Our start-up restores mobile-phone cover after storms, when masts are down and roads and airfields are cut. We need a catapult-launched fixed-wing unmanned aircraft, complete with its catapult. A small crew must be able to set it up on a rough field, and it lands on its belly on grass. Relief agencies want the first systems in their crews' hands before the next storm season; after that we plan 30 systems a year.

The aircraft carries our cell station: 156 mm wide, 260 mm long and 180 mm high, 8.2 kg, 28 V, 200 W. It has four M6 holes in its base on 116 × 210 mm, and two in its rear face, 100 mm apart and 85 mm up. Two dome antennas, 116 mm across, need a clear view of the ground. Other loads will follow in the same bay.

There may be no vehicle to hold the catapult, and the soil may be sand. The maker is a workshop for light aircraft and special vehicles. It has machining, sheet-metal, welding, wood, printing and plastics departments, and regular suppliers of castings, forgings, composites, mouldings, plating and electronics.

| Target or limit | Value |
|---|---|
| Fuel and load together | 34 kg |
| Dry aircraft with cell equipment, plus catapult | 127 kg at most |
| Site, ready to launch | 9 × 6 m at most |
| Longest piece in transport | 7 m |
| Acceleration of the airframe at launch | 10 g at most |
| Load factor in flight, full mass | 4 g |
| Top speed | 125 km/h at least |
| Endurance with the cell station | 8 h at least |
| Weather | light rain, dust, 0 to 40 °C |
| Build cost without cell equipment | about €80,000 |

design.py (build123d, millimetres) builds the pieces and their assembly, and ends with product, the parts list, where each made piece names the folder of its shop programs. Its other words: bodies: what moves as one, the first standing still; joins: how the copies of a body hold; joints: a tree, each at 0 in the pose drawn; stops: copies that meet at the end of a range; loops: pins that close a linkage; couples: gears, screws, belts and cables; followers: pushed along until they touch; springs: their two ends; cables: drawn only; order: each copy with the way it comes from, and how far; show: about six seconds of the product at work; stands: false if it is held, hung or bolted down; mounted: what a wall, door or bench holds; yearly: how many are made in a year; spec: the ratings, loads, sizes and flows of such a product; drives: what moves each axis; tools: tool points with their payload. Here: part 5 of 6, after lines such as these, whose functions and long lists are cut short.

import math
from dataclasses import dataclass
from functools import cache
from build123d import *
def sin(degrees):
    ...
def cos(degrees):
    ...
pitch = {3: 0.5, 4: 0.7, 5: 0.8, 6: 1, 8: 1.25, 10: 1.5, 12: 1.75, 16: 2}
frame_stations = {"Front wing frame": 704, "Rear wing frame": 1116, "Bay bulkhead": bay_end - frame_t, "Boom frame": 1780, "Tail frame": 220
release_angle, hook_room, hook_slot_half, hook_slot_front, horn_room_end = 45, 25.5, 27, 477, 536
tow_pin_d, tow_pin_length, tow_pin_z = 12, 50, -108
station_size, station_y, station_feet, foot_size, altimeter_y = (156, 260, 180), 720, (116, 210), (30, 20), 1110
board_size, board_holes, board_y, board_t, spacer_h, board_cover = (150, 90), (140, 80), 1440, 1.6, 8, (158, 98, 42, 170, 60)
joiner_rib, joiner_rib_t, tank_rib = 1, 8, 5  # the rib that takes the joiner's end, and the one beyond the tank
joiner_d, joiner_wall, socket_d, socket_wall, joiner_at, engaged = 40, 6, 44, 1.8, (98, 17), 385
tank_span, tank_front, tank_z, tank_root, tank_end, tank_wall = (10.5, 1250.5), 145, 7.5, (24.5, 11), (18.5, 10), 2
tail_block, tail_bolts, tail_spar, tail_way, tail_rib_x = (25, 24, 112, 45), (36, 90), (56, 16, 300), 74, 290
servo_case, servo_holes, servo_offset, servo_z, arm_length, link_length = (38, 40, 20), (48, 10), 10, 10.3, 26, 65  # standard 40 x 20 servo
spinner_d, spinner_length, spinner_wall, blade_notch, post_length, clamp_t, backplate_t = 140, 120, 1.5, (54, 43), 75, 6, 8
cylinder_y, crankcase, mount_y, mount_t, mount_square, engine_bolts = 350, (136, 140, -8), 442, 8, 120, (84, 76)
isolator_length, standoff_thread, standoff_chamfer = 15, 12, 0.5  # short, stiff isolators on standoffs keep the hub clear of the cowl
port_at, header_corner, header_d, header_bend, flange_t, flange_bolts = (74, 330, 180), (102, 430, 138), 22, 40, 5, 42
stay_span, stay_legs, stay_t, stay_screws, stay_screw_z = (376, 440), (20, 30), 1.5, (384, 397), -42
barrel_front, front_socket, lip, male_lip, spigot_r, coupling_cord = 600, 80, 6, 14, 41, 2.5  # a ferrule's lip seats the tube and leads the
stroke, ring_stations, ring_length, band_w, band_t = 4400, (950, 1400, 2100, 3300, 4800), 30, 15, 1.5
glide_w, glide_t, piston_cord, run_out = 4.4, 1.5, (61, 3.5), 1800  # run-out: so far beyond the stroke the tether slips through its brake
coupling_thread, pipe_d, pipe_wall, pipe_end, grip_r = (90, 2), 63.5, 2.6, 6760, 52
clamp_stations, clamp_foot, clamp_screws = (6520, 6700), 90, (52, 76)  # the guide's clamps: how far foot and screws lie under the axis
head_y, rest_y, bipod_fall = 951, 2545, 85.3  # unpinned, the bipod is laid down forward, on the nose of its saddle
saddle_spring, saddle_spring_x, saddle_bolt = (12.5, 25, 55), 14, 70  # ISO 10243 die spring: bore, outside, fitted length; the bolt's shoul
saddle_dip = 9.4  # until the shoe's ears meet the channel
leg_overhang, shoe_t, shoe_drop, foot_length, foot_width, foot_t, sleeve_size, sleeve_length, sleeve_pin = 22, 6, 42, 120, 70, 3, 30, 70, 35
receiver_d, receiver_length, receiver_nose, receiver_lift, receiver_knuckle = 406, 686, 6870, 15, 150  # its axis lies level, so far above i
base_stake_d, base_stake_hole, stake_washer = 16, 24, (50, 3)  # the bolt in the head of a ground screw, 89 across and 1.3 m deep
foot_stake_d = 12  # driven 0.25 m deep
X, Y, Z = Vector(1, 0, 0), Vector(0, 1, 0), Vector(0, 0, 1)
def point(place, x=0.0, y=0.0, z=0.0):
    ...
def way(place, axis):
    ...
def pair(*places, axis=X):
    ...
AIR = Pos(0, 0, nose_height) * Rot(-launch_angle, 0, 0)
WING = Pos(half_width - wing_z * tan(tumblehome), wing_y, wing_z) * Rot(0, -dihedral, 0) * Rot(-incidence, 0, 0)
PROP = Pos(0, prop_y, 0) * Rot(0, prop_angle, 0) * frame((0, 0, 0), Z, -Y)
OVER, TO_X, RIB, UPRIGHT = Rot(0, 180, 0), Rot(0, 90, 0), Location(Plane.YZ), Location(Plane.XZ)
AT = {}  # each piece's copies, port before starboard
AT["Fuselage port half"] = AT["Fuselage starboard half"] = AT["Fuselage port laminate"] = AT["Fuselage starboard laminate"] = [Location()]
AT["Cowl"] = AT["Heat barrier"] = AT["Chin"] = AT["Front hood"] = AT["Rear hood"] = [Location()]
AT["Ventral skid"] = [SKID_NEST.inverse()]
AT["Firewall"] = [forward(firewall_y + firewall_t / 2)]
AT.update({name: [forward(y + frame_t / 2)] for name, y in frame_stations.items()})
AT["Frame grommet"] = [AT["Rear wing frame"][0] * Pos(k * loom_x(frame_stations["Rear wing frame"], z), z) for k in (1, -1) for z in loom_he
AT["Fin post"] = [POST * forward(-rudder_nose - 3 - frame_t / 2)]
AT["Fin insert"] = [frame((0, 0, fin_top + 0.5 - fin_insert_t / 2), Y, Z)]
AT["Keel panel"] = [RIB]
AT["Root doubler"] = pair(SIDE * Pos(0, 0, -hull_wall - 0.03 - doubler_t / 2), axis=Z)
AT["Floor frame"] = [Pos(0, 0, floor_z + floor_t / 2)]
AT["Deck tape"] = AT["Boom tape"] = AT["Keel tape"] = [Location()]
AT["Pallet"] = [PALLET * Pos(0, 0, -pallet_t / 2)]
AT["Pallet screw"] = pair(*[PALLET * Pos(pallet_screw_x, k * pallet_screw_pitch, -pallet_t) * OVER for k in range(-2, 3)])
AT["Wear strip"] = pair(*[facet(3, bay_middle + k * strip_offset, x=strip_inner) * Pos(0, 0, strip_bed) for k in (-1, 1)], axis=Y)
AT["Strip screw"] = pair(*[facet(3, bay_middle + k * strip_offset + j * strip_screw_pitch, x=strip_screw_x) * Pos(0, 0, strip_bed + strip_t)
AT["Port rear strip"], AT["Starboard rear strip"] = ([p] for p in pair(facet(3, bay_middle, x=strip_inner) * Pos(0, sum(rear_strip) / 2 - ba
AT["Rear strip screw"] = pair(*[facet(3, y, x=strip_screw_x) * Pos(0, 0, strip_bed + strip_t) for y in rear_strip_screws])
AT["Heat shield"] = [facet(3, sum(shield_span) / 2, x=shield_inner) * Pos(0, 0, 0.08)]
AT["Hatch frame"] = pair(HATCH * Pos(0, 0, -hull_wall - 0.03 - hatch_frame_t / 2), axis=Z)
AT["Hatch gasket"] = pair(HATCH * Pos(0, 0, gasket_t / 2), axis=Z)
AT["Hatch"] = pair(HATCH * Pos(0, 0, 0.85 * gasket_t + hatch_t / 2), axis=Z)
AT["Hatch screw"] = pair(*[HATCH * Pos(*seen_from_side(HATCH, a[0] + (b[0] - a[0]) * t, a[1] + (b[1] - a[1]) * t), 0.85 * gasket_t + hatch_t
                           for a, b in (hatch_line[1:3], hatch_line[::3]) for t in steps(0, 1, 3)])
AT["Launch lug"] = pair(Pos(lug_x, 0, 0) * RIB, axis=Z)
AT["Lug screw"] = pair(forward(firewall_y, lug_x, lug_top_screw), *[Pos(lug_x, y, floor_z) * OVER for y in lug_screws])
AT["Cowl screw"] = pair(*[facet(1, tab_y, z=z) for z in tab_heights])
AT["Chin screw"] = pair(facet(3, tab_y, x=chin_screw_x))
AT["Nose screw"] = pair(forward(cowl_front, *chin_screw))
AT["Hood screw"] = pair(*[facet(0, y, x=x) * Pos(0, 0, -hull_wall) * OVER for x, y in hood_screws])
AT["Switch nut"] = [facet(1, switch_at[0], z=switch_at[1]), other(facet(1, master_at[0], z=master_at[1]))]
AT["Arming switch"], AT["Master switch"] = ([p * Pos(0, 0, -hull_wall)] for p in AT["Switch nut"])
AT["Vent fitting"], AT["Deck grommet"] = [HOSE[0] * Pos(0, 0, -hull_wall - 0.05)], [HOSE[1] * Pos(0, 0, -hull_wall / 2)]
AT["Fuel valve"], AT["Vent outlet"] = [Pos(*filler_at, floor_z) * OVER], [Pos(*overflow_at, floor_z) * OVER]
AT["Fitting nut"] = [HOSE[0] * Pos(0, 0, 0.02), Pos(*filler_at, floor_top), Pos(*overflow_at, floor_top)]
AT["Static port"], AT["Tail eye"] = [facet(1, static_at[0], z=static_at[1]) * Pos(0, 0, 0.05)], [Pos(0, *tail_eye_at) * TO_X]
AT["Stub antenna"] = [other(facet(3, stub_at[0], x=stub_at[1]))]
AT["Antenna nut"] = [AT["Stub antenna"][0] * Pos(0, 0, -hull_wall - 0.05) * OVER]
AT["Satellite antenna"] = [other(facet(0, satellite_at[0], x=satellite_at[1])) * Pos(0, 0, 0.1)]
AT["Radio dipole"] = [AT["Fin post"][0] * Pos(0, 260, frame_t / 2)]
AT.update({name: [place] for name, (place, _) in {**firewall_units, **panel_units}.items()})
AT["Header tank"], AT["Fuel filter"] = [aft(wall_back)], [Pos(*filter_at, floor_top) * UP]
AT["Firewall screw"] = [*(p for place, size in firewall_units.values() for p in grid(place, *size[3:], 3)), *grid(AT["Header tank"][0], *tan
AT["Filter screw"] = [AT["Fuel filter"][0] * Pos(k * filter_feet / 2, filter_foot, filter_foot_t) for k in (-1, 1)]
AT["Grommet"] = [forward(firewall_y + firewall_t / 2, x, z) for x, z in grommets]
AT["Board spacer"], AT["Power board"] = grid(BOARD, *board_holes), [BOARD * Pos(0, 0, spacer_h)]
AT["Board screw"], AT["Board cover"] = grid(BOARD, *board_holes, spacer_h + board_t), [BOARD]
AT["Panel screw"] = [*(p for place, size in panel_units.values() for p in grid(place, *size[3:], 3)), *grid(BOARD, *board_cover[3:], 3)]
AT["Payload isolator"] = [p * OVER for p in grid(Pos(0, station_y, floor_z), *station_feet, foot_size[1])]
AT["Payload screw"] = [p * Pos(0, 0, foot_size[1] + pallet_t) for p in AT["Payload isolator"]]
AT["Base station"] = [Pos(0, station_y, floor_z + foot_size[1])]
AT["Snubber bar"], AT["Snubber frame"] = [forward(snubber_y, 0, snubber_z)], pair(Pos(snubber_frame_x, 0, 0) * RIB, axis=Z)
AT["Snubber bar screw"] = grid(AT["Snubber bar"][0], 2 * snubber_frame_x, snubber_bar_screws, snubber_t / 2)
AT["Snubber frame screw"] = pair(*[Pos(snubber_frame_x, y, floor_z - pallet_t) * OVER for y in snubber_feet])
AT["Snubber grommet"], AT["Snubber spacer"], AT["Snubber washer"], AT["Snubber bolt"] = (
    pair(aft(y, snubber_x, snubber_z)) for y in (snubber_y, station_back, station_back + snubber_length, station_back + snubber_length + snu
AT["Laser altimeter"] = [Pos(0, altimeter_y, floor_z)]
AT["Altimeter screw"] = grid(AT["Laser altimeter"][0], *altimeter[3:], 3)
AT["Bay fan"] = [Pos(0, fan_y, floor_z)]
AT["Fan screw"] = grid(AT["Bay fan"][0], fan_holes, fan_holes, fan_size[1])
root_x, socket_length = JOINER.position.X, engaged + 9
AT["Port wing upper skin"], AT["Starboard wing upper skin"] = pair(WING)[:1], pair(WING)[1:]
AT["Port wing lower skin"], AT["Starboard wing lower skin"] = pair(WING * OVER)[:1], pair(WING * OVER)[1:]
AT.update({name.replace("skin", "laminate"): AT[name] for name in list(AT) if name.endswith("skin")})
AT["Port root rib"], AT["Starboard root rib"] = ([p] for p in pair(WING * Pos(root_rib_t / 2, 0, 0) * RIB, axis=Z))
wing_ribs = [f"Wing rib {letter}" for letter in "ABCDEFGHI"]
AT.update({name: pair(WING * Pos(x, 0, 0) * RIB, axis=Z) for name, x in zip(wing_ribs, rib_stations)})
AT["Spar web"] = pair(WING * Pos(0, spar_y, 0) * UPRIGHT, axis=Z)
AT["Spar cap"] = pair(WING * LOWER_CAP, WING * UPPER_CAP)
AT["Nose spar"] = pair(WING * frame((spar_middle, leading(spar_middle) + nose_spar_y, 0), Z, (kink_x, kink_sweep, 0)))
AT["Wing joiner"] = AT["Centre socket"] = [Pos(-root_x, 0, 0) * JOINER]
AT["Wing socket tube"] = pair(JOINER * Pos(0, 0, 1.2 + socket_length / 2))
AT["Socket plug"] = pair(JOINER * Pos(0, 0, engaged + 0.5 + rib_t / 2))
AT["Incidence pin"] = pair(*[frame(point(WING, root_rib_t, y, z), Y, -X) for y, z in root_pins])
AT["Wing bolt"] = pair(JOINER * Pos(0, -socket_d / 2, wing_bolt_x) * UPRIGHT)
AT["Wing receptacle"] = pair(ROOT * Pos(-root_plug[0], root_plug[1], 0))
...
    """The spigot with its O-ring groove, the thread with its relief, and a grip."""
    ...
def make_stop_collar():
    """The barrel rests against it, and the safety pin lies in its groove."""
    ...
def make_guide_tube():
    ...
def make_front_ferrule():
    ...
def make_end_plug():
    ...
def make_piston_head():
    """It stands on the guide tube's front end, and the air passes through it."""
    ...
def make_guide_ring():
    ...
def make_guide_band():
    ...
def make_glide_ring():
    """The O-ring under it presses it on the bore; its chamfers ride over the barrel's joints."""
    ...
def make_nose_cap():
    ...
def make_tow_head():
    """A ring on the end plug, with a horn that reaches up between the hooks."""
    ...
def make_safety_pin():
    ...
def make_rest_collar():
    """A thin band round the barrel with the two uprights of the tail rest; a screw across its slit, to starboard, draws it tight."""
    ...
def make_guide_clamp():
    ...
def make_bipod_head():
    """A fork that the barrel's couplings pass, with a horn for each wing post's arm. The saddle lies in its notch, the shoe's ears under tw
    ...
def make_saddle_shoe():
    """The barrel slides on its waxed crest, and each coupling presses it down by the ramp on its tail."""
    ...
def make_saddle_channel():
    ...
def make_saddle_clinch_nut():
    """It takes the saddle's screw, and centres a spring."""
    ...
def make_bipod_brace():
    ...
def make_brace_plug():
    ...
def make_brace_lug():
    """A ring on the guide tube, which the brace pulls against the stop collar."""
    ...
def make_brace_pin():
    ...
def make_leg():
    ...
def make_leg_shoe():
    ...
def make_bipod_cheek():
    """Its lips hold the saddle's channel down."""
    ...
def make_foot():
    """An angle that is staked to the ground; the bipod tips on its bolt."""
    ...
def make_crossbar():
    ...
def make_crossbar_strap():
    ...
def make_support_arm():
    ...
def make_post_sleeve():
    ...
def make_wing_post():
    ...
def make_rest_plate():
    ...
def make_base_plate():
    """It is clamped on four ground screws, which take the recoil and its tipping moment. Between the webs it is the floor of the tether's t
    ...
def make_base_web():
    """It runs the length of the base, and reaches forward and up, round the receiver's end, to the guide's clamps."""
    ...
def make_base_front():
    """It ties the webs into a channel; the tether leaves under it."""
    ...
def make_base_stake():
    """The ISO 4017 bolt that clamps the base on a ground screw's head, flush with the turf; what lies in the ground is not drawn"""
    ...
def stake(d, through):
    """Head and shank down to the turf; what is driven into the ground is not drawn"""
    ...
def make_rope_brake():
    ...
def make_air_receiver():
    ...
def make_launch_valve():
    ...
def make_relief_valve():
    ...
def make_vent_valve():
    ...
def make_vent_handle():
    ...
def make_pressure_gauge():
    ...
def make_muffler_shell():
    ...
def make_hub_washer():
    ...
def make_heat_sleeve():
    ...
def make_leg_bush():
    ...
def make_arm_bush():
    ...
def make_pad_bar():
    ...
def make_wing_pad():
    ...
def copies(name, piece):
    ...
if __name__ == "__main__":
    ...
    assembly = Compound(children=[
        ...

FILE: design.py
        *copies("Muffler shell", make_muffler_shell()),  # Muffler shell
        *copies("Muffler cap", make_muffler_cap()),  # Muffler cap
        *copies("Heat sleeve", make_heat_sleeve()),  # Heat sleeve
        *copies("Header wrap", make_header_wrap()),  # Header wrap
        *copies("Tailpipe", make_tailpipe()),  # Tailpipe
        *copies("Tailpipe wrap", make_tailpipe_wrap()),  # Tailpipe wrap
        *copies("Muffler stay", make_muffler_stay()),  # Muffler stay
        *copies("Stay screw", cap_screw(5, 10)),  # Stay screw
        *copies("Throttle body", make_throttle_body()),  # Throttle body
        *copies("Throttle butterfly", make_throttle_butterfly()),  # Throttle butterfly
        *copies("Air filter", make_air_filter()),  # Air filter
        *copies("Throttle body screw", cap_screw(5, 16)),  # Throttle body screw
        *copies("Throttle bracket", make_throttle_bracket()),  # Throttle bracket
        *copies("Bracket screw", cap_screw(4, 10)),  # Bracket screw
        *copies("Spark plug", make_spark_plug()),  # Spark plug
        *copies("Injector", make_injector()),  # Injector
        *copies("Propeller", make_propeller()),  # Propeller
        *copies("Propeller hub", make_propeller_hub()),  # Propeller hub
        *copies("Backplate", make_backplate()),  # Backplate
        *copies("Clamp plate", make_clamp_plate()),  # Clamp plate
        *copies("Propeller screw", cap_screw(5, 55)),  # Propeller screw
        *copies("Hub washer", make_hub_washer()),  # Hub washer
        *copies("Hub bolt", cap_screw(10, 35)),  # Hub bolt
        *copies("Hub key", make_hub_key()),  # Hub key
        *copies("Spinner post", hex_spacer(5, 10, post_length, clamp_t, 12)),  # Spinner post
        *copies("Spinner", make_spinner()),  # Spinner
        *copies("Spinner screw", button_screw(5, 10)),  # Spinner screw
        *copies("Rim screw", button_screw(3, 8)),  # Rim screw
        *copies("Front barrel", make_front_barrel()),  # Front barrel
        *copies("Barrel", make_barrel()),  # Barrel
        *copies("Female ferrule", make_female_ferrule()),  # Female ferrule
        *copies("Male ferrule", make_male_ferrule()),  # Male ferrule
        *copies("Coupling seal", o_ring(2 * spigot_r - 1.6 * coupling_cord, coupling_cord)),  # Coupling seal
        *copies("Rear ferrule", make_rear_ferrule()),  # Rear ferrule
        *copies("Stop collar", make_stop_collar()),  # Stop collar
        *copies("Front ferrule", make_front_ferrule()),  # Front ferrule
        *copies("End plug", make_end_plug()),  # End plug
        *copies("Guide tube", make_guide_tube()),  # Guide tube
        *copies("Piston head", make_piston_head()),  # Piston head
        *copies("Piston seal", o_ring(*piston_cord)),  # Piston seal
        *copies("Glide ring", make_glide_ring()),  # Glide ring
        *copies("Guide ring", make_guide_ring()),  # Guide ring
        *copies("Guide band", make_guide_band()),  # Guide band
        *copies("Nose cap", make_nose_cap()),  # Nose cap
        *copies("Tow head", make_tow_head()),  # Tow head
        *copies("Tow pin", dowel(tow_pin_d, tow_pin_length)),  # Tow pin
        *copies("Safety pin", make_safety_pin()),  # Safety pin
        *copies("Bipod head", make_bipod_head()),  # Bipod head
        *copies("Rest collar", make_rest_collar()),  # Rest collar
        *copies("Rest clamp screw", cap_screw(6, 20)),  # Rest clamp screw
        *copies("Saddle shoe", make_saddle_shoe()),  # Saddle shoe
        *copies("Saddle channel", make_saddle_channel()),  # Saddle channel
        *copies("Saddle spring", washer(*saddle_spring)),  # Saddle spring
        *copies("Saddle clinch nut", make_saddle_clinch_nut()),  # Saddle clinch nut
        *copies("Saddle screw", button_screw(6, 35)),  # Saddle screw
        *copies("Saddle bolt", shoulder_screw(saddle_bolt)),  # Saddle bolt
        *copies("Saddle nut", nut(6, 10, 7)),  # Saddle nut
        *copies("Bipod brace", make_bipod_brace()),  # Bipod brace
        *copies("Brace lug", make_brace_lug()),  # Brace lug
        *copies("Brace screw", cap_screw(6, 12)),  # Brace screw
        *copies("Brace stop bolt", cap_screw(6, 30)),  # Brace stop bolt
        *copies("Brace nut", nut(6, 10, 7)),  # Brace nut
        *copies("Brace plug", make_brace_plug()),  # Brace plug
        *copies("Brace pin", make_brace_pin()),  # Brace pin
        *copies("Clamp screw", cap_screw(8, 40)),  # Clamp screw
        *copies("Leg", make_leg()),  # Leg
        *copies("Leg bush", make_leg_bush()),  # Leg bush
        *copies("Bipod cheek", make_bipod_cheek()),  # Bipod cheek
        *copies("Leg bolt", cap_screw(10, 65)),  # Leg bolt
        *copies("Leg shoe", make_leg_shoe()),  # Leg shoe
        *copies("Foot", make_foot()),  # Foot
        *copies("Foot bolt", shoulder_screw(10)),  # Foot bolt
        *copies("Foot nut", nut(6, 10, 7)),  # Foot nut
        *copies("Crossbar", make_crossbar()),  # Crossbar
        *copies("Crossbar strap", make_crossbar_strap()),  # Crossbar strap
        *copies("Crossbar bolt", cap_screw(8, 75)),  # Crossbar bolt
        *copies("Crossbar nut", nut(8, 13, 9.2)),  # Crossbar nut
        *copies("Strap screw", cap_screw(6, 8)),  # Strap screw
        *copies("Support arm", make_support_arm()),  # Support arm
        *copies("Arm screw", cap_screw(6, 40)),  # Arm screw
        *copies("Arm bush", make_arm_bush()),  # Arm bush
        *copies("Post sleeve", make_post_sleeve()),  # Post sleeve
        *copies("Wing post", make_wing_post()),  # Wing post
        *copies("Post bolt", cap_screw(6, 40)),  # Post bolt
        *copies("Post nut", nut(6, 10, 7)),  # Post nut
        *copies("Pad bar", make_pad_bar()),  # Pad bar
        *copies("Wing pad", make_wing_pad()),  # Wing pad
        *copies("Rest plate", make_rest_plate()),  # Rest plate
        *copies("Rest screw", sunk_screw(6, 20)),  # Rest screw
        *copies("Base plate", make_base_plate()),  # Base plate
        *copies("Base web", make_base_web()),  # Base web
        *copies("Base front", make_base_front()),  # Base front
        *copies("Guide clamp", make_guide_clamp()),  # Guide clamp
        *copies("Web screw", cap_screw(10, 25)),  # Web screw
        *copies("Air receiver", make_air_receiver()),  # Air receiver
        *copies("Base screw", cap_screw(8, 12)),  # Base screw
        *copies("Base stake", make_base_stake()),  # Base stake
        *copies("Stake washer", washer(base_stake_d + 1, *stake_washer)),  # Stake washer
        *copies("Foot stake", stake(foot_stake_d, foot_t)),  # Foot stake
        *copies("Rope brake", make_rope_brake()),  # Rope brake
        *copies("Brake screw", cap_screw(8, 12)),  # Brake screw
        *copies("Launch valve", make_launch_valve()),  # Launch valve
        *copies("Relief valve", make_relief_valve()),  # Relief valve
        *copies("Vent valve", make_vent_valve()),  # Vent valve
        *copies("Vent handle", make_vent_handle()),  # Vent handle
        *copies("Pressure gauge", make_pressure_gauge()),  # Pressure gauge
    ])


# ---------------------------------------------------------------- the pieces: what each is made of, or bought as
GREY, ORANGE, BLACK, DARK, BASE_GREY = "#b9bec8 paint", "#f04a12 paint", "black paint", "#4b4f4c paint", "#6c7076 paint"
AL, HARD_AL, STEEL = "aluminium 6061-T6", "aluminium 7075-T6", "stainless steel 304"
made = [
    ("PC", GREY, ["Fuselage port half", "Fuselage starboard half", "Port wing upper skin", "Starboard wing upper skin", "Port wing lower skin", "Starboard wing lower skin",
                  "Tailplane upper skin", "Tailplane lower skin", "Aileron upper skin", "Aileron lower skin A", "Aileron lower skin B", "Elevator upper skin",
                  "Port elevator lower skin", "Starboard elevator lower skin"]),
    ("PC", ORANGE, ["Rudder port skin", "Rudder starboard skin"]),
    ("PC", DARK, ["Hatch"]),
    ("PA12", GREY, ["Cowl", "Front hood", "Rear hood", "Ventral skid", "Tailplane tip", "Servo cover", "Mirrored servo cover"]),
    ("PA12", ORANGE, ["Port wing tip", "Starboard wing tip", "Pod", "Tail fairing"]),
    ("PA12", BLACK, ["Chin"]),
    ("PA12", "white plastic", ["Board cover"]),
    ("PA12", "black plastic", ["Saddle shoe"]),
    ("plywood", "plywood", ["Front wing frame", "Bay bulkhead", "Boom frame", "Tail frame", "Fin post", wing_ribs[0], *wing_ribs[2:], "Rear web", "Socket plug",
                            "Tailplane centre rib", "Tailplane rib", "Tailplane web"]),
    ("plywood", GREY, ["Aileron rib", "Elevator rib"]),
    ("plywood", ORANGE, ["Rudder top rib", "Rudder bottom rib"]),
    (AL, "aluminium", ["Firewall", "Rear wing frame", "Fin insert", "Keel panel", "Root doubler", "Floor frame", "Hatch frame", "Port root rib", "Starboard root rib", "Spar web",
                       "Centre socket", "Wing socket tube", "Hard point", "Tailplane block", "Servo frame", "Aileron horn", "Elevator horn", "Rudder horn", "Aileron hinge rib",
                       "Elevator hinge rib", "Rudder hinge lug", "Engine mount", "Engine standoff", "Throttle bracket", "Crank pulley", "Generator pulley", "Backplate", "Clamp plate",
                       "Guide ring", "Stop collar", "Piston head", "Support arm", "Arm bush", "Leg bush", "Post sleeve", "Wing post", "Pad bar", "Rest collar",
                       "Snubber bar", "Snubber frame", "Brace lug"]),
    (AL, BASE_GREY, ["Base plate", "Base web", "Base front", "Guide clamp"]),
    (AL, "black anodised", ["Front barrel", "Barrel", "Female ferrule", "Male ferrule", "Rear ferrule"]),  # hard anodised: they slide over the saddle
    (AL, BLACK, ["Front ferrule", "Tow head", "Bipod head", "Bipod brace", "Leg", "Leg shoe", "Bipod cheek", "Crossbar", "Crossbar strap", "Pallet"]),
    (HARD_AL, "aluminium", ["Launch lug", wing_ribs[joiner_rib], "Wing joiner", "Elevator hinge rod", "Rudder hinge rod", "Propeller hub", "End plug"]),
    (AL, "white paint", ["Nose cap"]),
    ("alloy steel 42CrMo4", "zinc steel", ["Guide tube"]),
    ("aluminium 5052-H32", BLACK, ["Foot", "Saddle channel"]),
    ("aluminium 3003-H14", "#d4d8de paint", ["Spinner"]),
    (STEEL, "stainless steel", ["Aileron hinge rod", "Exhaust header", "Exhaust flange", "Muffler shell", "Muffler cap", "Tailpipe", "Muffler stay", "Heat shield", "Hub washer", "Tail eye"]),
    ("PP", "black plastic", ["Wear strip", "Port rear strip", "Starboard rear strip"]),
    ("HDPE", "white plastic", ["Wing tank"]),
    ("acetal (POM)", "black plastic", ["Rest plate"]),
    ("rubber EPDM", "black rubber", ["Hatch gasket", "Wing pad"]),
    ("foam", "black foam", ["Tank pad"]),
    ("FR4", "green", ["Power board"]),
]
# Screws that go into metal are set with thread lock
standard = {
    "ISO4762 M3x6": ["Board screw", "Panel screw", "Altimeter screw", "Throttle servo screw"], "ISO4762 M4x8": ["Firewall screw", "Filter screw"], "ISO4762 M4x10": ["Bracket screw"],
    "ISO4762 M4x12": ["Fairing screw"], "ISO4762 M4x16": ["Generator screw"], "ISO4762 M5x16": ["Pod screw", "Throttle body screw"],
    "ISO4762 M5x55": ["Propeller screw"], "ISO4762 M6x16": ["Isolator screw", "Exhaust screw"], "ISO4762 M6x20": ["Rest clamp screw"], "ISO4762 M6x8": ["Strap screw"],
    "ISO4762 M6x40": ["Arm screw", "Post bolt", "Snubber bolt"], "ISO4762 M6x55": ["Tailplane bolt"], "ISO4762 M8x12": ["Base screw", "Brake screw"],
    "ISO4762 M8x20": ["Engine bolt"], "ISO4762 M8x40": ["Clamp screw"], "ISO4762 M8x75": ["Crossbar bolt"], "ISO4762 M10x35": ["Hub bolt"],
    "ISO4762 M10x65": ["Leg bolt"], "ISO7380 M3x6": ["Cover screw"], "ISO7380 M3x8": ["Hatch screw", "Rim screw"], "ISO7380 M5x8": ["Pallet screw"],
    "ISO7380 M4x12": ["Snubber frame screw"], "ISO7380 M4x16": ["Snubber bar screw"], "ISO7380 M6x10": ["Payload screw"], "ISO7380 M6x35": ["Saddle screw"],
    "ISO4762 M6x12": ["Brace screw"], "ISO4762 M6x30": ["Brace stop bolt"], "CLINCH M6": ["Saddle clinch nut"],
    "ISO7380 M5x10": ["Spinner screw"], "ISO10642 M4x12": ["Strip screw", "Rear strip screw"], "ISO10642 M6x20": ["Lug screw", "Rest screw"], "ISO4026 M4x6": ["Pulley set screw"],
    "ISO4762 M4x35": ["Fan screw"], "ISO4762 M5x10": ["Stay screw"], "ISO4762 M10x25": ["Web screw"], "ISO7380 M6x8": ["Wing bolt"],
    "TAPPING 2.9x9.5": ["Servo screw", "Tailplane tip screw"], "TAPPING 3.5x9.5": ["Tip screw"],
    "TAPPING 2.9x13": ["Light screw"], "TAPPING 3.5x13": ["Cowl screw", "Chin screw", "Nose screw", "Hood screw", "Antenna screw"],
    "ISO7040 M6": ["Post nut", "Foot nut", "Saddle nut", "Brace nut"], "ISO7040 M8": ["Crossbar nut"], "ISO4035 M8": ["Antenna nut"], "ROD M3x40": ["Pushrod"], "ISO4032 M3": ["Pushrod nut"],
    "DIN6799 1.9": ["Clevis clip"], "ISO2338 5x16": ["Tailplane dowel"], "ISO2338 10x20": ["Incidence pin"], "ISO2338 12x50": ["Tow pin"],
    "ORING 78x2.5": ["Coupling seal"], "ORING 61x3.5": ["Piston seal"], "ISO4035 M10x0.75": ["Switch nut", "Fitting nut"],
}


def thread(d, start, end, place=Location(), male=False, lead=None):
    """A thread along a place's z."""
    return {"male": male, "d": d, "pitch": lead or pitch[d], "from": list(point(place, 0, 0, start)), "to": list(point(place, 0, 0, end))}


def tapped(piece, places, d, start, end, lead=None):
    return [thread(d, start, end, p, lead=lead) for p in on(piece, places)]


def bought(name, material, finish, grams, *threads):
    return {"bought": name, "material": material, "finish": finish, "grams": grams, **({"threads": list(threads)} if threads else {})}


ENGINE = "four-stroke petrol motor 190 cc 7.5 kW with injection"
SERVO, GENERATOR = "brushless servo actuator 28 V 2.4 N m with CAN and keyed socket", "brushless generator 28 V 600 W"
THROTTLE_BODY, CONNECTOR = "throttle body 26 mm with butterfly", "M16 circular connector, 6 poles 5 A with coax and air contacts"
TAIL_CONNECTOR = "blind-mate circular connector 12 mm, 8 poles 5 A, keyed"
VENT_VALVE = "fill and vent needle valve G1/4 with T handle"
CLOTH, CARBON = "carbon cloth 160 g/m2 off the roll, {} plies laid wet in epoxy", "#202124 plastic"
pieces = {name: {"folder": name.lower().replace(" ", "_"), "material": material, "finish": finish} for material, finish, names in made for name in names}
pieces.update({name: {"bought": size} for size, names in standard.items() for name in names})

pieces.update({
    "Engine": bought(ENGINE, "aluminium", "#3a3b3d paint", 6900, *tapped("Engine", AT["Engine bolt"], 8, -mount_t, -mount_t - 16),
                     *tapped("Engine", AT["Exhaust screw"], 6, -flange_t, -flange_t - 14), *tapped("Engine", AT["Throttle body screw"], 5, -5, -17),
                     *tapped("Engine", AT["Bracket screw"], 4, -3, -12), *tapped("Engine", AT["Stay screw"], 5, -stay_t, -stay_t - 12),
                     *tapped("Engine", AT["Spark plug"], 10, 0, -13, 1)),
    "Crankshaft": bought(ENGINE, "steel", "steel", 1900, *tapped("Crankshaft", AT["Hub washer"], 10, -1, -31)),
    "Valve cover": bought(ENGINE, "aluminium", "aluminium", 140),
    "Injector": bought(ENGINE, "steel", "black plastic", 35),
    "Spark plug": bought("spark plug M10x1 with shielded cap", "steel", "black rubber", 55, thread(10, 0, -12, male=True, lead=1)),
    "Throttle body": bought(THROTTLE_BODY, "aluminium", "aluminium", 70), "Throttle butterfly": bought(THROTTLE_BODY, "brass", "brass", 22),
    "Air filter": bought("clamp-on air filter, 32 mm neck", "rubber", "#1d2a55 plastic", 60),
    "Engine isolator": bought("silicone anti-vibration mount 30 x 15, 60 Shore A, two M6 studs", "silicone", "black rubber", 34, thread(6, 0, -mount_t, male=True),
                              thread(6, isolator_length, isolator_length + mount_t, male=True)),
    "Payload isolator": bought("rubber anti-vibration mount 30 x 20, 45 Shore A, M6", "rubber NR", "black rubber", 32, thread(6, 0, -10, male=True), thread(6, foot_size[1], foot_size[1] - 9)),
    "Snubber grommet": bought("rubber snubbing grommet 20 mm, bore 15, flanges 34 x 6, 70 Shore A", "rubber CR", "black rubber", 13),
    "Snubber spacer": bought("spacer sleeve 6.4 x 10 x 25", "steel", "zinc steel", 9), "Snubber washer": bought("snubbing washer 6.4 x 35 x 3", "steel", "zinc steel", 22),
    "Generator": bought(GENERATOR, "aluminium", BLACK, 630, *tapped("Generator", AT["Generator washer"], 4, -mount_t, -mount_t - 9)),
    "Generator rotor": bought(GENERATOR, "steel", "steel", 40),
    "Belt": bought("endless flat belt 12 x 2 x 353", "rubber CR", "black rubber", 11),
    "Propeller": bought("two-blade carbon propeller 29 x 18", "carbon fibre", "#35373b plastic", 340),
    "Hub key": bought("parallel key DIN 6885 A 6x6x40", "steel", "steel", 11),
    "Spinner post": bought("hex spacer M5 x 75, male and female", "aluminium", "aluminium", 17, thread(5, 0, -clamp_t, male=True), thread(5, post_length, post_length - 12)),
    "Board spacer": bought("hex spacer M3 x 8, male and female", "brass", "brass", 2, thread(3, 0, -4, male=True), thread(3, spacer_h, spacer_h - 6)),
    "Servo": bought(SERVO, "aluminium", BLACK, 82), "Servo arm": bought(SERVO, "aluminium", "aluminium", 6),
    "Clevis": bought("clevis M3", "steel", "zinc steel", 3, thread(3, -12, -21, UPRIGHT)),
    "Clevis pin": bought("headed clevis pin 2.5 x 6 with groove", "steel", "zinc steel", 0.4),
    "Hinge bush": bought("flanged plain bush 4 x 5.5 x 4", "acetal (POM)", "white plastic", 0.2),
    "Battery": bought("lithium-ion battery 25.2 V 7 Ah with protection, charger, thermistor and switch input", "ABS", "#24428c plastic", 1050),
    "Regulator": bought("generator rectifier and regulator 28 V 600 W", "aluminium", BLACK, 330),
    "Engine controller": bought("engine control unit 28 V 8 W", "aluminium", "aluminium", 190),
    "Fuel pump": bought("fuel pump 28 V 15 W with 3 bar regulator", "aluminium", "aluminium", 210),
    "Ignition coil": bought("ignition coil module 28 V 10 W", "PBT-GF30", "black plastic", 140),
    "Header tank": bought("header tank 0.7 l with air trap", "aluminium", "aluminium", 190),
    "Fuel filter": bought("fuel filter 10 micron on a foot", "aluminium", "aluminium", 45),
    "Autopilot": bought("autopilot 28 V 5 W with inertial and air data sensors", "aluminium", BLACK, 260),
    "Radio": bought("data link radio 28 V 12 W", "aluminium", "aluminium", 190),
    "Transponder": bought("mode S transponder 28 V 8 W", "aluminium", "#a8231b paint", 150),
    "Laser altimeter": bought("laser altimeter 28 V 2 W", "aluminium", BLACK, 90),
    "Base station": bought("LTE base station 28 V 200 W", "aluminium", "#d9d9d2 paint", 8200, *tapped("Base station", AT["Payload isolator"] + AT["Snubber spacer"], 6, 0, -14)),
    "Pod antenna": bought("LTE dome antenna 116 mm", "ABS", "black plastic", 210),
    "Stub antenna": bought("transponder stub antenna, M8 stud", "brass", "black plastic", 20, thread(8, 0, -10, male=True)),
    "Satellite antenna": bought("GNSS patch antenna 50 mm", "ABS", "#c5c9d0 plastic", 45),
    "Radio dipole": bought("strip dipole antenna 900 MHz", "FR4", "green plastic", 15),
    "Position light": bought("LED position and strobe light 28 V 4 W", "PC", "#dde3e0 plastic", 55),
    "Pitot probe": bought("pitot probe 8 mm", "aluminium", "aluminium", 14),
    "Tail camera": bought("bullet camera 16 mm 28 V 1 W", "aluminium", BLACK, 14),
    "Wing receptacle": bought(CONNECTOR + ", panel socket", "brass", "nickel", 22, thread(16, 0, -10, male=True, lead=1.5), thread(16, 8, 16, male=True, lead=0.75)),
    "Wing plug": bought(CONNECTOR + ", locking plug", "brass", "nickel", 30, thread(16, 0, 8, lead=0.75)),
    "Tank fitting": bought("spin-weld barb for 6 mm hose", "HDPE", "white plastic", 1),
    "Fuel coupling": bought("dry-break quick coupling for 6 mm fuel hose, FKM seals", "acetal (POM)", "white plastic", 8),
    "Tank sleeve": bought("closed-cell nitrile foam sleeve 3.5 mm", "foam", "black foam", 40),
    "Tank buffer": bought("closed-cell nitrile foam block 60 x 26 x 46", "foam", "black foam", 5),
    "Tail receptacle": bought(TAIL_CONNECTOR + ", socket", "brass", "nickel", 6), "Tail plug": bought(TAIL_CONNECTOR + ", plug", "brass", "nickel", 7),
    "Static port": bought("flush static port 14 mm with barb", "aluminium", "aluminium", 2),
    "Bay fan": bought("brushless fan 80 x 32, 28 V 8 W, 130 m3/h", "PBT-GF30", "black plastic", 170),
    **{name: bought("glass-fibre tape 30 mm, laid wet in epoxy", "glass fibre", "#cfd6c4 plastic", 22) for name in ("Deck tape", "Boom tape", "Keel tape")},
    # Cloth and resin are bought, and laid up by hand under vacuum. In the fin the cloth is glass, for the dipole behind it
    **{f"Fuselage {hand} laminate": bought(CLOTH.format("three"), "carbon fibre", CARBON, 635) for hand in ("port", "starboard")},
    **{f"{name} {face} laminate": bought(CLOTH.format(plies), "carbon fibre", CARBON, grams)
       for name, plies, grams in (("Port wing", "four", 665), ("Starboard wing", "four", 665), ("Tailplane", "two", 120)) for face in ("upper", "lower")},
    "Spar cap": bought("pultruded carbon strip 25 x 3, cut to length", "carbon fibre", CARBON, 235),
    "Nose spar": bought("pultruded carbon tube 12 x 1, cut to length", "carbon fibre", CARBON, 108),
    "Tailplane spar": bought("roll-wrapped carbon tube 16 x 1, cut to length", "carbon fibre", CARBON, 44),
    **{name: bought("sealed toggle switch 28 V 10 A, M10 bush", "PBT-GF30", "nickel", 22, thread(10, 0, 9, male=True, lead=0.75)) for name in ("Arming switch", "Master switch")},
    "Vent fitting": bought("bulkhead Y fitting for 6 mm hose, M10", "aluminium", "aluminium", 12, thread(10, 0, 9, male=True, lead=0.75)),
    "Fuel valve": bought("self-closing fuelling valve for 6 mm hose, M10", "aluminium", "aluminium", 6, thread(10, 0, -12, male=True, lead=0.75)),
    "Vent outlet": bought("bulkhead vent for 6 mm hose, M10", "aluminium", "aluminium", 5, thread(10, 0, -12, male=True, lead=0.75)),
    **{name: bought("basalt-fibre exhaust wrap 3 mm with locking wire", "basalt fibre", "#2b2825 plastic", grams) for name, grams in (("Header wrap", 25), ("Heat sleeve", 45), ("Tailpipe wrap", 10))},
    "Heat barrier": bought("self-adhesive aluminised glass cloth 1 mm, off the roll", "glass fibre", "aluminium", 9),
    "Glide ring": {**bought("PTFE piston glide ring 69.8 x 1.5 x 4.4", "PTFE", "#6b4a32 plastic", 3), "flexible": True},
    "Base stake": {"bought": "ground screw 89 x 1300 with M16 x 35 bolt", "material": "steel", "finish": "zinc steel"},  # 9 kg more of each lie in the ground
    "Foot stake": {"bought": "ground stake 12 x 250", "material": "steel", "finish": "zinc steel"},
    "Stake washer": bought("large washer ISO 7093 17 x 50 x 3", "steel", "zinc steel", 41),
    "Rope brake": bought("friction brake for 6 mm aramid rope, slips at 3 kN", "aluminium", "aluminium", 280),
    "Saddle spring": bought("die spring ISO 10243 25 x 64, medium load, 62 N/mm, 64 mm free", "spring steel", "#24428c paint", 70),
    "Saddle bolt": bought("shoulder screw ISO 7379 8 x 70, M6", "steel", "zinc steel", 35, thread(6, -saddle_bolt, -saddle_bolt - 11, male=True)),
    "Brace pin": bought("ball-lock pin 6 x 45", "stainless steel", "stainless steel", 28), "Brace plug": bought("ribbed tube insert 20 x 20", "HDPE", "black plastic", 2),
    "Guide band": {**bought("moulded split guide ring 15 x 1.5, sprung shut in its groove", "acetal (POM)", "#6b4a32 plastic", 7), "flexible": True},
    "Foot bolt": bought("shoulder screw ISO 7379 8 x 10, M6", "steel", "blackened steel", 12, thread(6, -10, -21, male=True)),
    "Grommet": bought("rubber grommet 24 mm", "rubber NBR", "black rubber", 2), **{name: bought("rubber grommet 14 mm", "rubber NBR", "black rubber", 1) for name in ("Web grommet", "Deck grommet")},
    "Frame grommet": bought("rubber grommet 13 mm, bore 9", "rubber NBR", "black rubber", 1),
    "Generator washer": bought("thick washer DIN 7349 4.3 x 12 x 1.6", "steel", "zinc steel", 1.2),
    "Safety pin": bought("ball-lock pin 8 x 85 with ring", "stainless steel", "stainless steel", 60),
    "Air receiver": bought("air receiver 75 l 30 bar on a skirt", "steel", BASE_GREY, 28000, thread(59.6, 0, 18, BASE.inverse() * on_barrel(receiver_nose), lead=2.309),
                           *tapped("Air receiver", receiver_ports, 13.2, 0, -14, 1.337)),
    "Launch valve": bought("pilot 3/2 solenoid valve G2 24 V 10 W 40 bar, outlet vented when shut, with pipe clamp", "aluminium", BASE_GREY, 2400,
                           thread(59.6, receiver_nose - pipe_end, receiver_nose - pipe_end + 20, male=True, lead=2.309)),
    **{name: bought(kind, "brass", finish, grams, thread(13.2, 0, -12, male=True, lead=1.337)) for name, kind, finish, grams in (
        ("Relief valve", "safety relief valve G1/4 30 bar", "brass", 90), ("Vent valve", VENT_VALVE, "brass", 120),
        ("Pressure gauge", "pressure gauge G1/4 40 bar", "stainless steel", 190))},
    "Vent handle": bought(VENT_VALVE, "PA6", "black plastic", 30),
})
coupling = dict(d=coupling_thread[0], lead=coupling_thread[1])
pieces["Female ferrule"]["threads"] = [thread(start=17, end=32, **coupling)]
pieces["Male ferrule"]["threads"] = [thread(start=13, end=29, male=True, **coupling)]
pieces["End plug"]["threads"], pieces["Nose cap"]["threads"] = [thread(16, -24, -45, male=True)], [thread(16, 0, 28)]


# ---------------------------------------------------------------- bodies, joins and joints
def named(name, *numbers):
    """Copies of a piece by their numbers, or all of them."""
    return [f"{name}-{k}" for k in numbers or range(1, len(AT[name]) + 1)]


def every(*names):
    return [copy for name in names for copy in named(name)]


def side(k, *names):
    """The port (0) or starboard (1) copies of pieces that come in pairs."""
    return [copy for name in names for copy in named(name)[k * len(AT[name]) // 2:(k + 1) * len(AT[name]) // 2]]


def place_of(copy):
    name, number = copy.rsplit("-", 1)
    return AT[name][int(number) - 1]


def world(place, x=0.0, y=0.0, z=0.0):
    return list(point(AIR * place, x, y, z))


def heading(place, axis):
    return list(way(AIR * place, axis))


def link(how, ones, others):
    """Join each of the ones to each of the others."""
    return [[a, b, how] for a in ones for b in others]


def each(how, ones, others):
    return [[a, b, how] for a, b in zip(ones, others)]


@dataclass
class Surface:
    upper: str
    lower: str
    ribs: list
    horn: str
    bushes: list


surfaces = {name: Surface(upper, lower, ribs, horn_copy, named("Hinge bush", 2 * k + 1, 2 * k + 2)) for k, (name, (upper, lower, ribs, horn_copy)) in enumerate(zip(controls, [
    ("Aileron upper skin-1", "Aileron lower skin B-1", named("Aileron rib", 1, 2), "Aileron horn-1"),
    ("Aileron upper skin-2", "Aileron lower skin A-1", named("Aileron rib", 3, 4), "Aileron horn-2"),
    ("Elevator upper skin-1", "Port elevator lower skin-1", named("Elevator rib", 1, 2), "Elevator horn-1"),
    ("Aileron upper skin-3", "Aileron lower skin A-2", named("Aileron rib", 5, 6), "Aileron horn-3"),
    ("Aileron upper skin-4", "Aileron lower skin B-2", named("Aileron rib", 7, 8), "Aileron horn-4"),
    ("Elevator upper skin-2", "Starboard elevator lower skin-1", named("Elevator rib", 3, 4), "Elevator horn-2"),
    ("Rudder port skin-1", "Rudder starboard skin-1", every("Rudder top rib", "Rudder bottom rib"), "Rudder horn-1")]))}
launcher_from = list(AT).index("Front barrel")
moving = {"barrel": every("Front barrel", "Barrel", "Female ferrule", "Male ferrule", "Coupling seal", "Front ferrule", "Rear ferrule", "End plug", "Nose cap", "Tow head", "Tow pin",
                          "Rest collar", "Rest clamp screw", "Rest plate", "Rest screw"), "safety pin": named("Safety pin"), "brace pin": named("Brace pin"),
          "bipod": every("Bipod head", "Leg", "Leg bush", "Leg bolt", "Leg shoe", "Bipod cheek", "Crossbar", "Crossbar strap", "Crossbar bolt", "Crossbar nut",
                         "Strap screw", "Support arm", "Arm bush", "Arm screw", "Post sleeve", "Wing post", "Post bolt", "Post nut", "Pad bar", "Wing pad",
                         "Saddle channel", "Saddle spring", "Saddle clinch nut", "Saddle screw", "Saddle bolt", "Saddle nut"), "saddle": named("Saddle shoe"),
          "propeller": every("Crankshaft", "Propeller", "Propeller hub", "Backplate", "Clamp plate", "Propeller screw", "Hub washer", "Hub bolt", "Hub key", "Spinner post",
                             "Spinner", "Spinner screw", "Rim screw", "Crank pulley") + named("Pulley set screw", 1),
          "generator": every("Generator rotor", "Generator pulley") + named("Pulley set screw", 2), "throttle": named("Throttle butterfly"),
          **{name: [s.upper, s.lower, *s.ribs, s.horn, *s.bushes] for name, s in surfaces.items()}}
for k, name in enumerate(controls):
    moving[f"{name} arm"] = named("Servo arm", k + 1)
    moving[f"{name} pushrod"] = named("Pushrod", k + 1) + [c for end in ("Pushrod nut", "Clevis", "Clevis pin", "Clevis clip") for c in named(end, 2 * k + 1, 2 * k + 2)]
taken = {copy for group in moving.values() for copy in group}
bodies = {"launcher": [c for c in every(*list(AT)[launcher_from:]) if c not in taken], "airframe": [c for c in every(*list(AT)[:launcher_from]) if c not in taken], **moving}

halves, wing_names = every("Fuselage port half", "Fuselage starboard half"), ("Port", "Starboard")
tail_skins, tail_laminates = every("Tailplane upper skin", "Tailplane lower skin"), every("Tailplane upper laminate", "Tailplane lower laminate")
hull_laminates = every("Fuselage port laminate", "Fuselage starboard laminate")
# Hinge rods are set with a weak retaining compound, so that a rod can be drawn once the tip is off.
# The rest is toughened structural adhesive, in which the floor frame is bedded level on the sloping belly.
joins = [*each("glue", halves + tail_skins, hull_laminates + tail_laminates), [*halves, "glue"], [*hull_laminates, "glue"], [*tail_skins, "glue"], [*tail_laminates, "glue"],
         *link("glue", hull_laminates, every("Firewall", "Floor frame", *frame_stations, "Fin post", "Fin insert", "Deck tape", "Boom tape", "Keel tape")),
         *link("glue", named("Ventral skid"), halves + named("Tail eye")), *link("glue", named("Firewall"), named("Floor frame")), *link("glue", halves[:1], every("Heat shield", "Static port")),
         *each("glue", every("Fin insert", "Tailplane block"), every("Tail receptacle", "Tail plug")),
         *link("glue", named("Keel panel"), every("Bay bulkhead", "Boom frame")), *link("glue", named("Centre socket"), named("Root doubler")),
         *link("glue", named("Fin post"), every("Rudder hinge lug", "Radio dipole")), *link("glue", named("Rudder hinge rod"), named("Rudder hinge lug")),
         *link("glue", halves[1:], named("Satellite antenna")), *link("glue", hull_laminates[1:], named("Servo frame", 7)), *link("glue", named("Cowl"), every("Front hood", "Heat barrier")),
         *link("glue", tail_laminates, every("Tailplane centre rib", "Tailplane rib", "Tailplane web")),
         *link("glue", named("Tailplane block"), every("Tailplane spar", "Tailplane centre rib")), *link("glue", named("Tailplane spar"), named("Tailplane rib")),
         *link("press", named("Tailplane block"), named("Tailplane dowel")), *link("glue", tail_laminates[1:], named("Servo frame", 3, 6)),
         *link("glue", named("Tail fairing"), named("Tail camera")), *link("glue", named("Port wing tip"), named("Pitot probe")),
         *each("snap", named("Clevis pin"), named("Clevis clip")), *each("tie", every("Exhaust header", "Muffler shell", "Tailpipe"), every("Header wrap", "Heat sleeve", "Tailpipe wrap")),
         *link("clamp", named("Air filter"), named("Throttle body")), *link("weld", named("Exhaust header"), named("Exhaust flange") + named("Muffler cap", 2)),
         *link("weld", named("Muffler shell"), named("Muffler cap")), *link("weld", every("Tailpipe", "Muffler stay"), named("Muffler cap", 1)),
         *link("glue", named("Front barrel"), named("Front ferrule")),
         *link("glue", named("Front ferrule"), named("End plug")), *each("glue", every("Front barrel", "Barrel"), every("Female ferrule", "Rear ferrule")),
         *each("glue", named("Barrel"), named("Male ferrule")), *link("glue", named("Guide tube"), every("Piston head", "Guide ring", "Stop collar", "Brace lug")),

         *link("glue", named("Stop collar"), named("Brace lug")),
         *link("rests", named("Stake washer"), named("Base plate")), *each("rests", named("Base stake"), named("Stake washer")), *each("rests", named("Foot stake"), named("Foot", 1, 1, 2, 2)),
         *link("press", named("Tow head"), named("Tow pin")), *link("clamp", named("Barrel", 1), named("Rest collar")), *link("clamp", named("Guide tube"), every("Guide clamp", "Launch valve")),
         *link("weld", named("Base web"), every("Base plate", "Base front")),
         *link("press", named("Saddle channel"), named("Saddle clinch nut")), *link("press", named("Bipod brace"), named("Brace plug")), *each("weld", named("Leg"), named("Leg shoe")),
         *each("weld", named("Support arm"), named("Post sleeve")), *each("weld", named("Wing post"), named("Pad bar")), *each("glue", named("Pad bar"), named("Wing pad"))]
for k, hand in enumerate(wing_names):
    upper, lower, root = every(f"{hand} wing upper laminate", f"{hand} wing lower laminate", f"{hand} root rib")
    skins, caps, web = every(f"{hand} wing upper skin", f"{hand} wing lower skin"), side(k, "Spar cap"), side(k, "Spar web")
    joins += [*each("glue", skins, [upper, lower]), [*skins, "glue"], *link("glue", [hull_laminates[k]], side(k, "Root doubler", "Hatch frame")), *link("glue", caps, side(k, wing_ribs[joiner_rib])),
              *link("glue", [upper, lower], [root, *side(k, *wing_ribs, "Rear web", "Nose spar")]), [upper, lower, "glue"], *each("glue", caps, [lower, upper]), *link("glue", web, caps),
              *link("glue", web, [root, *side(k, *wing_ribs)]), *link("glue", side(k, "Wing socket tube"), [root, *side(k, *wing_ribs[:2], "Socket plug")]),
              *link("press", [root], side(k, "Incidence pin")), *each("glue", [root, *side(k, wing_ribs[tank_rib])], side(k, "Tank pad", "Tank buffer")),
              *link("weld", side(k, "Wing tank"), side(k, "Tank fitting")), *each("press", side(k, "Tank fitting"), side(k, "Fuel coupling")),
              *link("glue", [lower], side(k, "Hard point") + named("Servo frame", 3 * k + 1, 3 * k + 2)),
              *link("glue", side(k, "Aileron hinge rib"), side(k, "Rear web", "Aileron hinge rod")),
              *link("glue", side(k, "Elevator hinge rib"), side(k, "Tailplane web", "Elevator hinge rod"))]
for s in surfaces.values():
    joins += [[s.upper, s.lower, "glue"], *link("glue", [s.upper, s.lower], [*s.ribs, s.horn]), *each("press", s.ribs, s.bushes)]


def hinge(name, parent, place, axis=-X, **more):
    return {"name": name, "type": "hinge", "on": parent, "moves": name, "at": world(place), "axis": heading(place, axis), **more}


HERE, RELEASE = Location(), Vector(0, -cos(release_angle), sin(release_angle))
joints = [{"name": "safety pin", "type": "slide", "on": "launcher", "moves": "safety pin", "at": world(AT["Safety pin"][0]), "axis": heading(AT["Safety pin"][0], Z),
           "range": [0, 120], "loose": True},
          # The brace's pin stays in for the shot. It is drawn only to lay the bipod down, once the barrel is off
          {"name": "brace pin", "type": "slide", "on": "launcher", "moves": "brace pin", "at": world(AT["Brace pin"][0]), "axis": heading(AT["Brace pin"][0], Z),
           "range": [0, 70], "comes_out": True, "after": {"launch": stroke + run_out}},
          hinge("bipod", "launcher", FOOT_PIN, X, range=[0, bipod_fall], holds_by=["Brace pin-1", "Bipod head-1"], after={"launch": stroke + run_out, "brace pin": 70}),
          hinge("saddle", "bipod", ROCKER, range=[0, saddle_dip]),
          # At the end of its stroke the barrel leaves the guide, and the tether stops it; its fall to the ground is left out
          {"name": "launch", "type": "slide", "on": "launcher", "moves": "barrel", "at": world(on_barrel(guide_front)), "axis": heading(HERE, -Y),
           "range": [0, stroke + run_out], "comes_out": True},
          {"name": "release", "type": "slide", "on": "barrel", "moves": "airframe", "at": world(AT["Tow pin"][0], 0, 0, tow_pin_length / 2), "axis": heading(HERE, RELEASE),
           "range": [0, 1500], "comes_out": True, "holds_by": "load", "after": {"launch": stroke}},
          hinge("propeller", "airframe", PROP, Z), hinge("generator", "airframe", AT["Generator"][0], -Z)]
loops = []
drives = [{"joint": "launch", "by": ["Piston head-1", "Front barrel-1"], "rated": 7000, "peak": 8000, "speed": 25000},
          {"joint": "propeller", "by": ["Engine-1", "Crankshaft-1"], "rated": 11, "peak": 12.5, "speed": 39000}]
servo_torque, servo_peak, servo_speed = 2.4, 6, 300
for k, (name, c) in enumerate(controls.items()):
    horn_pin = c.pushrod * Pos(0, link_length, 0)
    ratio = (horn_pin.position - c.hinge.position).length / arm_length
    joints += [hinge(name, "airframe", c.hinge, range=list(c.travel)), hinge(f"{name} arm", "airframe", c.arm), hinge(f"{name} pushrod", f"{name} arm", c.pushrod)]
    loops.append({"between": [f"{name} pushrod", name], "at": world(horn_pin), "axis": heading(horn_pin, X)})
    drives.append({"joint": name, "by": named("Servo", k + 1) + named("Servo arm", k + 1), "rated": math.floor(10 * servo_torque * ratio + 0.01) / 10,
                   "peak": math.floor(10 * servo_peak * ratio + 0.01) / 10, "speed": round(servo_speed / ratio)})


# ---------------------------------------------------------------- order of assembly
def put(copies_, axis=Z, travel=40, frame_=None):
    """Steps that bring copies in along an axis of their own, or of another frame; those that come the same way go together."""
    ways = {}
    for copy in [copies_] if isinstance(copies_, str) else copies_:
        ways.setdefault(tuple(round(v, 6) for v in heading(frame_ or place_of(copy), axis)), []).append(copy)
    return [{"put": group, "from": list(direction), "travel": travel} for direction, group in ways.items()]


def in_turn(copies_, axis=Z, travel=40, frame_=None):
    return [step for copy in copies_ for step in put(copy, axis, travel, frame_)]


def route(copy, *moves):
    """A copy that comes in by straight moves in the aircraft's frame, listed from its place outward."""
    return [{"put": [copy], "path": [heading(HERE, move) for move in moves]}]


def first(copy):
    return [{"put": [copy]}]


def group(name, *steps_):
    return [{"group": name, "steps": [step for some in steps_ for step in some]}]


def surface_steps(name):
    """A control surface is built aside, and comes in from behind."""
    s, at = surfaces[name], controls[name].hinge
    return group(name, first(s.lower), put([*s.ribs, s.horn], Z, 70, at), put(s.upper, Z, 40, at), put(s.bushes, Z, 10)) + put(f"@{name}", Y, 60, at)


def pushrod_steps(name):
    k, at = list(controls).index(name), controls[name].pushrod
    two = 2 * k + 1, 2 * k + 2
    return (group(f"{name} pushrod", first(f"Pushrod-{k + 1}"), put(named("Pushrod nut", *two), -Z, 14), put(named("Clevis", *two), -Y, 12))
            + put(f"@{name} pushrod", -Z, 14, at) + put(named("Clevis pin", *two), -Z, 9) + put(named("Clevis clip", *two), -X, 5))


def servo_unit(k):
    return [{"put": named("Servo", k + 1) + named("Servo arm", k + 1)}]


def servo_steps(name, cover):
    """The servo is screwed to its cover, and goes in through the skin."""
    k = list(controls).index(name)
    four, outward = range(4 * k + 1, 4 * k + 5), "Cover screw-%d" % (4 * k + 1)
    return (group(f"{name} servo", servo_unit(k), put(cover, -Z, 45), put(named("Servo screw", *four), Z, 12)) + put(f"@{name} servo", Z, 40, place_of(outward))
            + put(named("Cover screw", *four), Z, 10) + pushrod_steps(name))


def wing_steps(k):
    hand, at = wing_names[k], pair(WING)[k]
    upper, lower, root, tip = every(f"{hand} wing upper skin", f"{hand} wing lower skin", f"{hand} root rib", f"{hand} wing tip")
    out, caps, names = (X, -X)[k], side(k, "Spar cap"), [f"{hand.lower()} {kind}" for kind in ("flaperon", "aileron")]
    covers = named("Mirrored servo cover" if k else "Servo cover", 1, 2)
    return group(f"{hand} wing", first(lower), put(f"{hand} wing lower laminate-1", Z, 60, at),
                 put([caps[0], *side(k, "Hard point", "Rear web", "Nose spar"), *named("Servo frame", 3 * k + 1, 3 * k + 2)], Z, 60, at),
                 put(side(k, "Spar web"), Z, 90, at), put(side(k, "Web grommet"), Z, 12), put(side(k, *wing_ribs), Z, 90, at),
                 put(side(k, "Tank buffer"), Z, 70, at),
                 group(f"{hand} tank", first(side(k, "Wing tank")[0]), put(side(k, "Tank fitting"), Z, 10), put(side(k, "Tank sleeve"), out, tank_span[1], at)),
                 put(f"@{hand} tank", -out, tank_span[1] + 10, at),
                 group(f"{hand} root", first(root), put(side(k, "Tank pad"), out, 20, at)), put(f"@{hand} root", -out, 40, at),
                 put(side(k, "Wing socket tube"), -out, socket_length + 10, HERE), put(side(k, "Socket plug"), -out, socket_length + 10, HERE),
                 put(side(k, "Incidence pin"), Z, 12), put(side(k, "Wing receptacle", "Fuel coupling"), Z, 20), put(side(k, "Wing plug"), Z, 15), put(caps[1], Z, 30, at),
                 put(side(k, "Aileron hinge rib"), X, 40), group(f"{hand} top", first(upper), put(f"{hand} wing upper laminate-1", -Z, 60, at)),
                 put(f"@{hand} top", Z, 70, at), *[surface_steps(name) for name in names],
                 put(side(k, "Aileron hinge rod"), Z, aileron_run + 80), *[servo_steps(name, cover) for name, cover in zip(names, covers)],
                 put(tip, out, 30, at), put(side(k, "Tip screw"), Z, 12), put(side(k, "Position light"), Z, 20), put(side(k, "Light screw"), Z, 20),
                 [] if k else put(named("Pitot probe"), Z, 40),
                 put(side(k, "Pod"), -Z, 30), put(side(k, "Pod screw"), Z, 100), put(side(k, "Pod antenna"), Z, 20), put(side(k, "Antenna screw"), Z, 40))


def through_bay(copy, travel, aft_):
    """What sits inside the bay comes up through the open belly, goes along it, and then down its own axis."""
    lifted = point(place_of(copy), 0, 0, travel)
    return route(copy, lifted - place_of(copy).position, aft_ * Y, -lifted.X * X, -200 * Z)


engine_steps = group(
    "engine", [{"put": every("Engine", "Crankshaft", "Valve cover", "Injector")}], put(every("Spark plug", "Hub key"), Z, 20), put("Engine mount-1", Y, 60, HERE),
    put(named("Engine bolt"), Z, 30), put(named("Engine isolator"), Z, 20), put(named("Engine standoff"), Z, 20),
    [{**put("Generator-1", -Z, 60)[0], "put": every("Generator", "Generator rotor")}],
    put(every("Crank pulley", "Generator pulley"), Z, 40), put(named("Pulley set screw"), Z, 10),
    [{"put": named("Belt"), "in_place": "wound"}],  # slipped over the pulleys while the generator is loose in its slots
    put(named("Generator washer"), Z, 10), put(named("Generator screw"), Z, 20),
    group("exhaust", first("Exhaust header-1"), put("Exhaust flange-1", -Z, 10), put("Muffler cap-2", -Z, 30), put("Muffler shell-1", -Z, 30), put("Muffler cap-1", -Z, 20),
          put(every("Tailpipe", "Muffler stay"), -Z, 50), [{"put": every("Header wrap", "Heat sleeve", "Tailpipe wrap"), "in_place": "wound"}]),
    put("@exhaust", X, 80, HERE), put(every("Exhaust screw", "Stay screw"), Z, 20),
    [{**put("Throttle body-1", -X, 60)[0], "put": every("Throttle body", "Throttle butterfly")}], put(named("Throttle body screw"), Z, 20), put("Air filter-1", Z, 20),
    group("throttle servo", first("Throttle bracket-1"), [{**servo_unit(7)[0], "from": heading(HERE, -X), "travel": 50}], put(named("Throttle servo screw"), Z, 10)),
    put("@throttle servo", -Y, 70, HERE), put(named("Bracket screw"), Z, 12), pushrod_steps("throttle"))
# Firewall and floor frame are dressed on the bench, where a straight driver reaches every screw, and the shell is closed round them
core_steps = group(
    "core", first("Floor frame-1"), put(named("Launch lug"), Z, 30, HERE), put("Firewall-1", Z, 60, HERE), put(named("Lug screw"), Z, 25), put(named("Grommet"), Z, 20),
    put("Ignition coil-1", Z, 60), put(named("Firewall screw", 17, 18, 19, 20), Z, 12), engine_steps, put("@engine", -Y, 100, HERE), put(named("Isolator screw"), Z, 20),
    put(every("Regulator", "Engine controller", "Battery", "Fuel pump", "Header tank"), Z, 70), put(named("Firewall screw", *range(1, 17), *range(21, 25)), Z, 12),
    put("Fuel filter-1", Z, 20), put(named("Filter screw"), Z, 12))
shell_steps = [
    *first(halves[0]), *put(hull_laminates[0], -X, 200, HERE), *put(side(0, "Root doubler", "Hatch frame"), -X, 200, HERE), *put(every("Static port", "Deck grommet"), Z, 20),
    *put(every("Arming switch", "Vent fitting"), -Z, 30), *put(["Switch nut-1", "Fitting nut-1"], Z, 30), *core_steps, *put("@core", -X, 320, HERE),
    *group("keel", first("Keel panel-1"), put("Bay bulkhead-1", -Y, 20, HERE), put("Boom frame-1", Y, 20, HERE)), *put("@keel", -X, 200, HERE),
    *group("rear frame", first("Rear wing frame-1"), put(named("Frame grommet"), Z, 12)), *put("@rear frame", -X, 200, HERE),
    *put(every("Front wing frame", "Tail frame", "Fin post", "Centre socket"), -X, 200, HERE), *put(every("Fin insert", "Radio dipole"), -X, 60, HERE),
    *group("starboard half", first(halves[1]), put(hull_laminates[1], X, 200, HERE), put(side(1, "Root doubler", "Hatch frame") + named("Servo frame", 7), X, 200, HERE),
           put(every("Stub antenna", "Satellite antenna"), Z, 20), route("Antenna nut-1", 20 * way(AT["Antenna nut"][0], Z), 100 * X),
           put("Master switch-1", -Z, 30), put("Switch nut-2", Z, 30)),
    *put("@starboard half", -X, 200, HERE), {"put": every("Deck tape", "Boom tape", "Keel tape"), "in_place": "threaded"},
    *put(named("Rudder hinge lug"), X, 40), *route("Ventral skid-1", 10 * Y, Vector(0, 40, -60)), *put("Tail eye-1", Z, 60), *put("Tail receptacle-1", Z, 20),
    *put(every("Wear strip", "Port rear strip", "Starboard rear strip", "Heat shield"), Z, 40), *put(every("Strip screw", "Rear strip screw"), Z, 40),
    *put(every("Fuel valve", "Vent outlet"), Z, 35), *[step for k, aft_ in ((2, 100), (3, -120)) for step in through_bay(f"Fitting nut-{k}", 30, aft_)]]
tail_steps = group(
    "tailplane", first(tail_skins[1]), put(tail_laminates[1], Z, 40, HERE), in_turn(named("Tailplane web") + named("Servo frame", 3, 6), Z, 40, HERE),
    group("tail spar", first("Tailplane block-1"), put(every("Tailplane dowel", "Tail plug"), -Z, 15), put("Tailplane spar-1", Z, 2 * tail_spar[2]),
          *[put(copy, out, tail_spar[2], HERE) for name in ("Tailplane centre rib", "Tailplane rib") for copy, out in zip(named(name), (X, -X))]),
    put("@tail spar", Z, 70, HERE), put(named("Elevator hinge rib"), X, 40), group("tail top", first(tail_skins[0]), put(tail_laminates[0], -Z, 40, HERE)),
    put("@tail top", Z, 40, HERE), surface_steps("port elevator"), surface_steps("starboard elevator"),
    put(named("Elevator hinge rod"), Z, elevator_run + 50), servo_steps("port elevator", "Servo cover-3"), servo_steps("starboard elevator", "Mirrored servo cover-3"),
    *[put(copy, out, 20, HERE) for copy, out in zip(named("Tailplane tip"), (X, -X))], put(named("Tailplane tip screw"), Z, 12))

aircraft_steps = [
    *shell_steps, *surface_steps("rudder"), *put("Rudder hinge rod-1", Z, rudder_run + 20), *servo_steps("rudder", "Servo cover-4"),
    *put(named("Board spacer"), Z, 160), *put(every("Power board", "Autopilot", "Radio", "Transponder"), Z, 160), *put(named("Board screw"), Z, 12),
    *put("Board cover-1", Z, 160), *put(named("Panel screw"), Z, 12),
    *[step for k, out in enumerate((X, -X)) for step in in_turn(side(k, "Hatch gasket", "Hatch"), out, 10, HERE)], *put(named("Hatch screw"), Z, 12),
    *group("cowl", first("Cowl-1"), route("Heat barrier-1", -20 * X, 120 * Y), put("Front hood-1", Z, 40), put("Chin-1", -Z, 60), put(named("Nose screw"), Z, 15)), *put("@cowl", -Y, 360, HERE),
    *put(every("Cowl screw", "Chin screw"), Z, 15), *put("Rear hood-1", Z, 150), *put(named("Hood screw"), Z, 15),
    *in_turn(every("Propeller hub", "Hub washer", "Hub bolt", "Backplate", "Propeller", "Clamp plate"), Z, 90, PROP),
    *put(every("Propeller screw", "Spinner post"), Z, 60), *put("Spinner-1", Z, 130, PROP), *put(every("Spinner screw", "Rim screw"), Z, 12),
    *tail_steps, *put("@tailplane", Z, 30, HERE), *put(named("Tailplane bolt"), Z, 60),
    *group("tail fairing", first("Tail fairing-1"), put("Tail camera-1", Z, 35)), *put("@tail fairing", Z, 60, HERE), *put("Fairing screw-1", Z, 50),
    *put("Wing joiner-1", X, 2 * (root_x + engaged), HERE), *wing_steps(0), *put("@Port wing", X, engaged + 20, HERE), *wing_steps(1), *put("@Starboard wing", -X, engaged + 20, HERE),
    *put(named("Wing bolt"), Z, 30),
    *group("pallet", first("Base station-1"), put(named("Payload isolator"), Z, 12), put("Pallet-1", -Z, 20), put(named("Payload screw"), Z, 12),
           group("snubbers", first("Snubber bar-1"), put(named("Snubber grommet"), Z, 30), put(named("Snubber frame"), Y, 20, HERE), put(named("Snubber bar screw"), Z, 20)),
           put("@snubbers", Y, 30, HERE), put(named("Snubber frame screw"), Z, 15), *[put(named(name), Z, 45) for name in ("Snubber spacer", "Snubber washer", "Snubber bolt")],
           put(every("Laser altimeter", "Bay fan"), Z, 20), put(named("Altimeter screw"), Z, 10), put(named("Fan screw"), Z, 40)), *put("@pallet", -Z, 230, HERE), *put(named("Pallet screw"), Z, 12)]
launcher_steps = [
    *first("Base plate-1"), *in_turn(named("Base web"), Z, 30, BASE), *put("Base front-1", -Z, 30), *put(named("Guide clamp"), Z, 70, HERE), *put(named("Web screw"), Z, 30),
    *put("Rope brake-1", Z, 60), *put(named("Brake screw"), Z, 20), *put(named("Stake washer"), Z, 20), *put(named("Base stake"), Z, 40),
    *group("receiver", first("Air receiver-1"), put("Launch valve-1", -Z, 30), put(every("Relief valve", "Pressure gauge"), Z, 20),
           [{**put("Vent valve-1", Z, 20)[0], "put": every("Vent valve", "Vent handle")}]),
    *put("@receiver", Z, 150, HERE), *put(named("Base screw"), Z, 20),
    *group("guide", first("Guide tube-1"), put("Stop collar-1", Y, 1500, HERE), put("Brace lug-1", Y, 1600, HERE),
           *[put(ring, -Y, y - guide_front + 2 * ring_length, HERE) for ring, y in zip(named("Guide ring")[::-1], ring_stations[::-1])],
           put("Piston head-1", Z, 50), put("Piston seal-1", -Z, 30), [{"put": every("Glide ring", "Guide band"), "in_place": "opened"}]),
    *put("@guide", -Y, pipe_end - clamp_stations[0] + 30, HERE), *put(named("Clamp screw"), Z, 45),
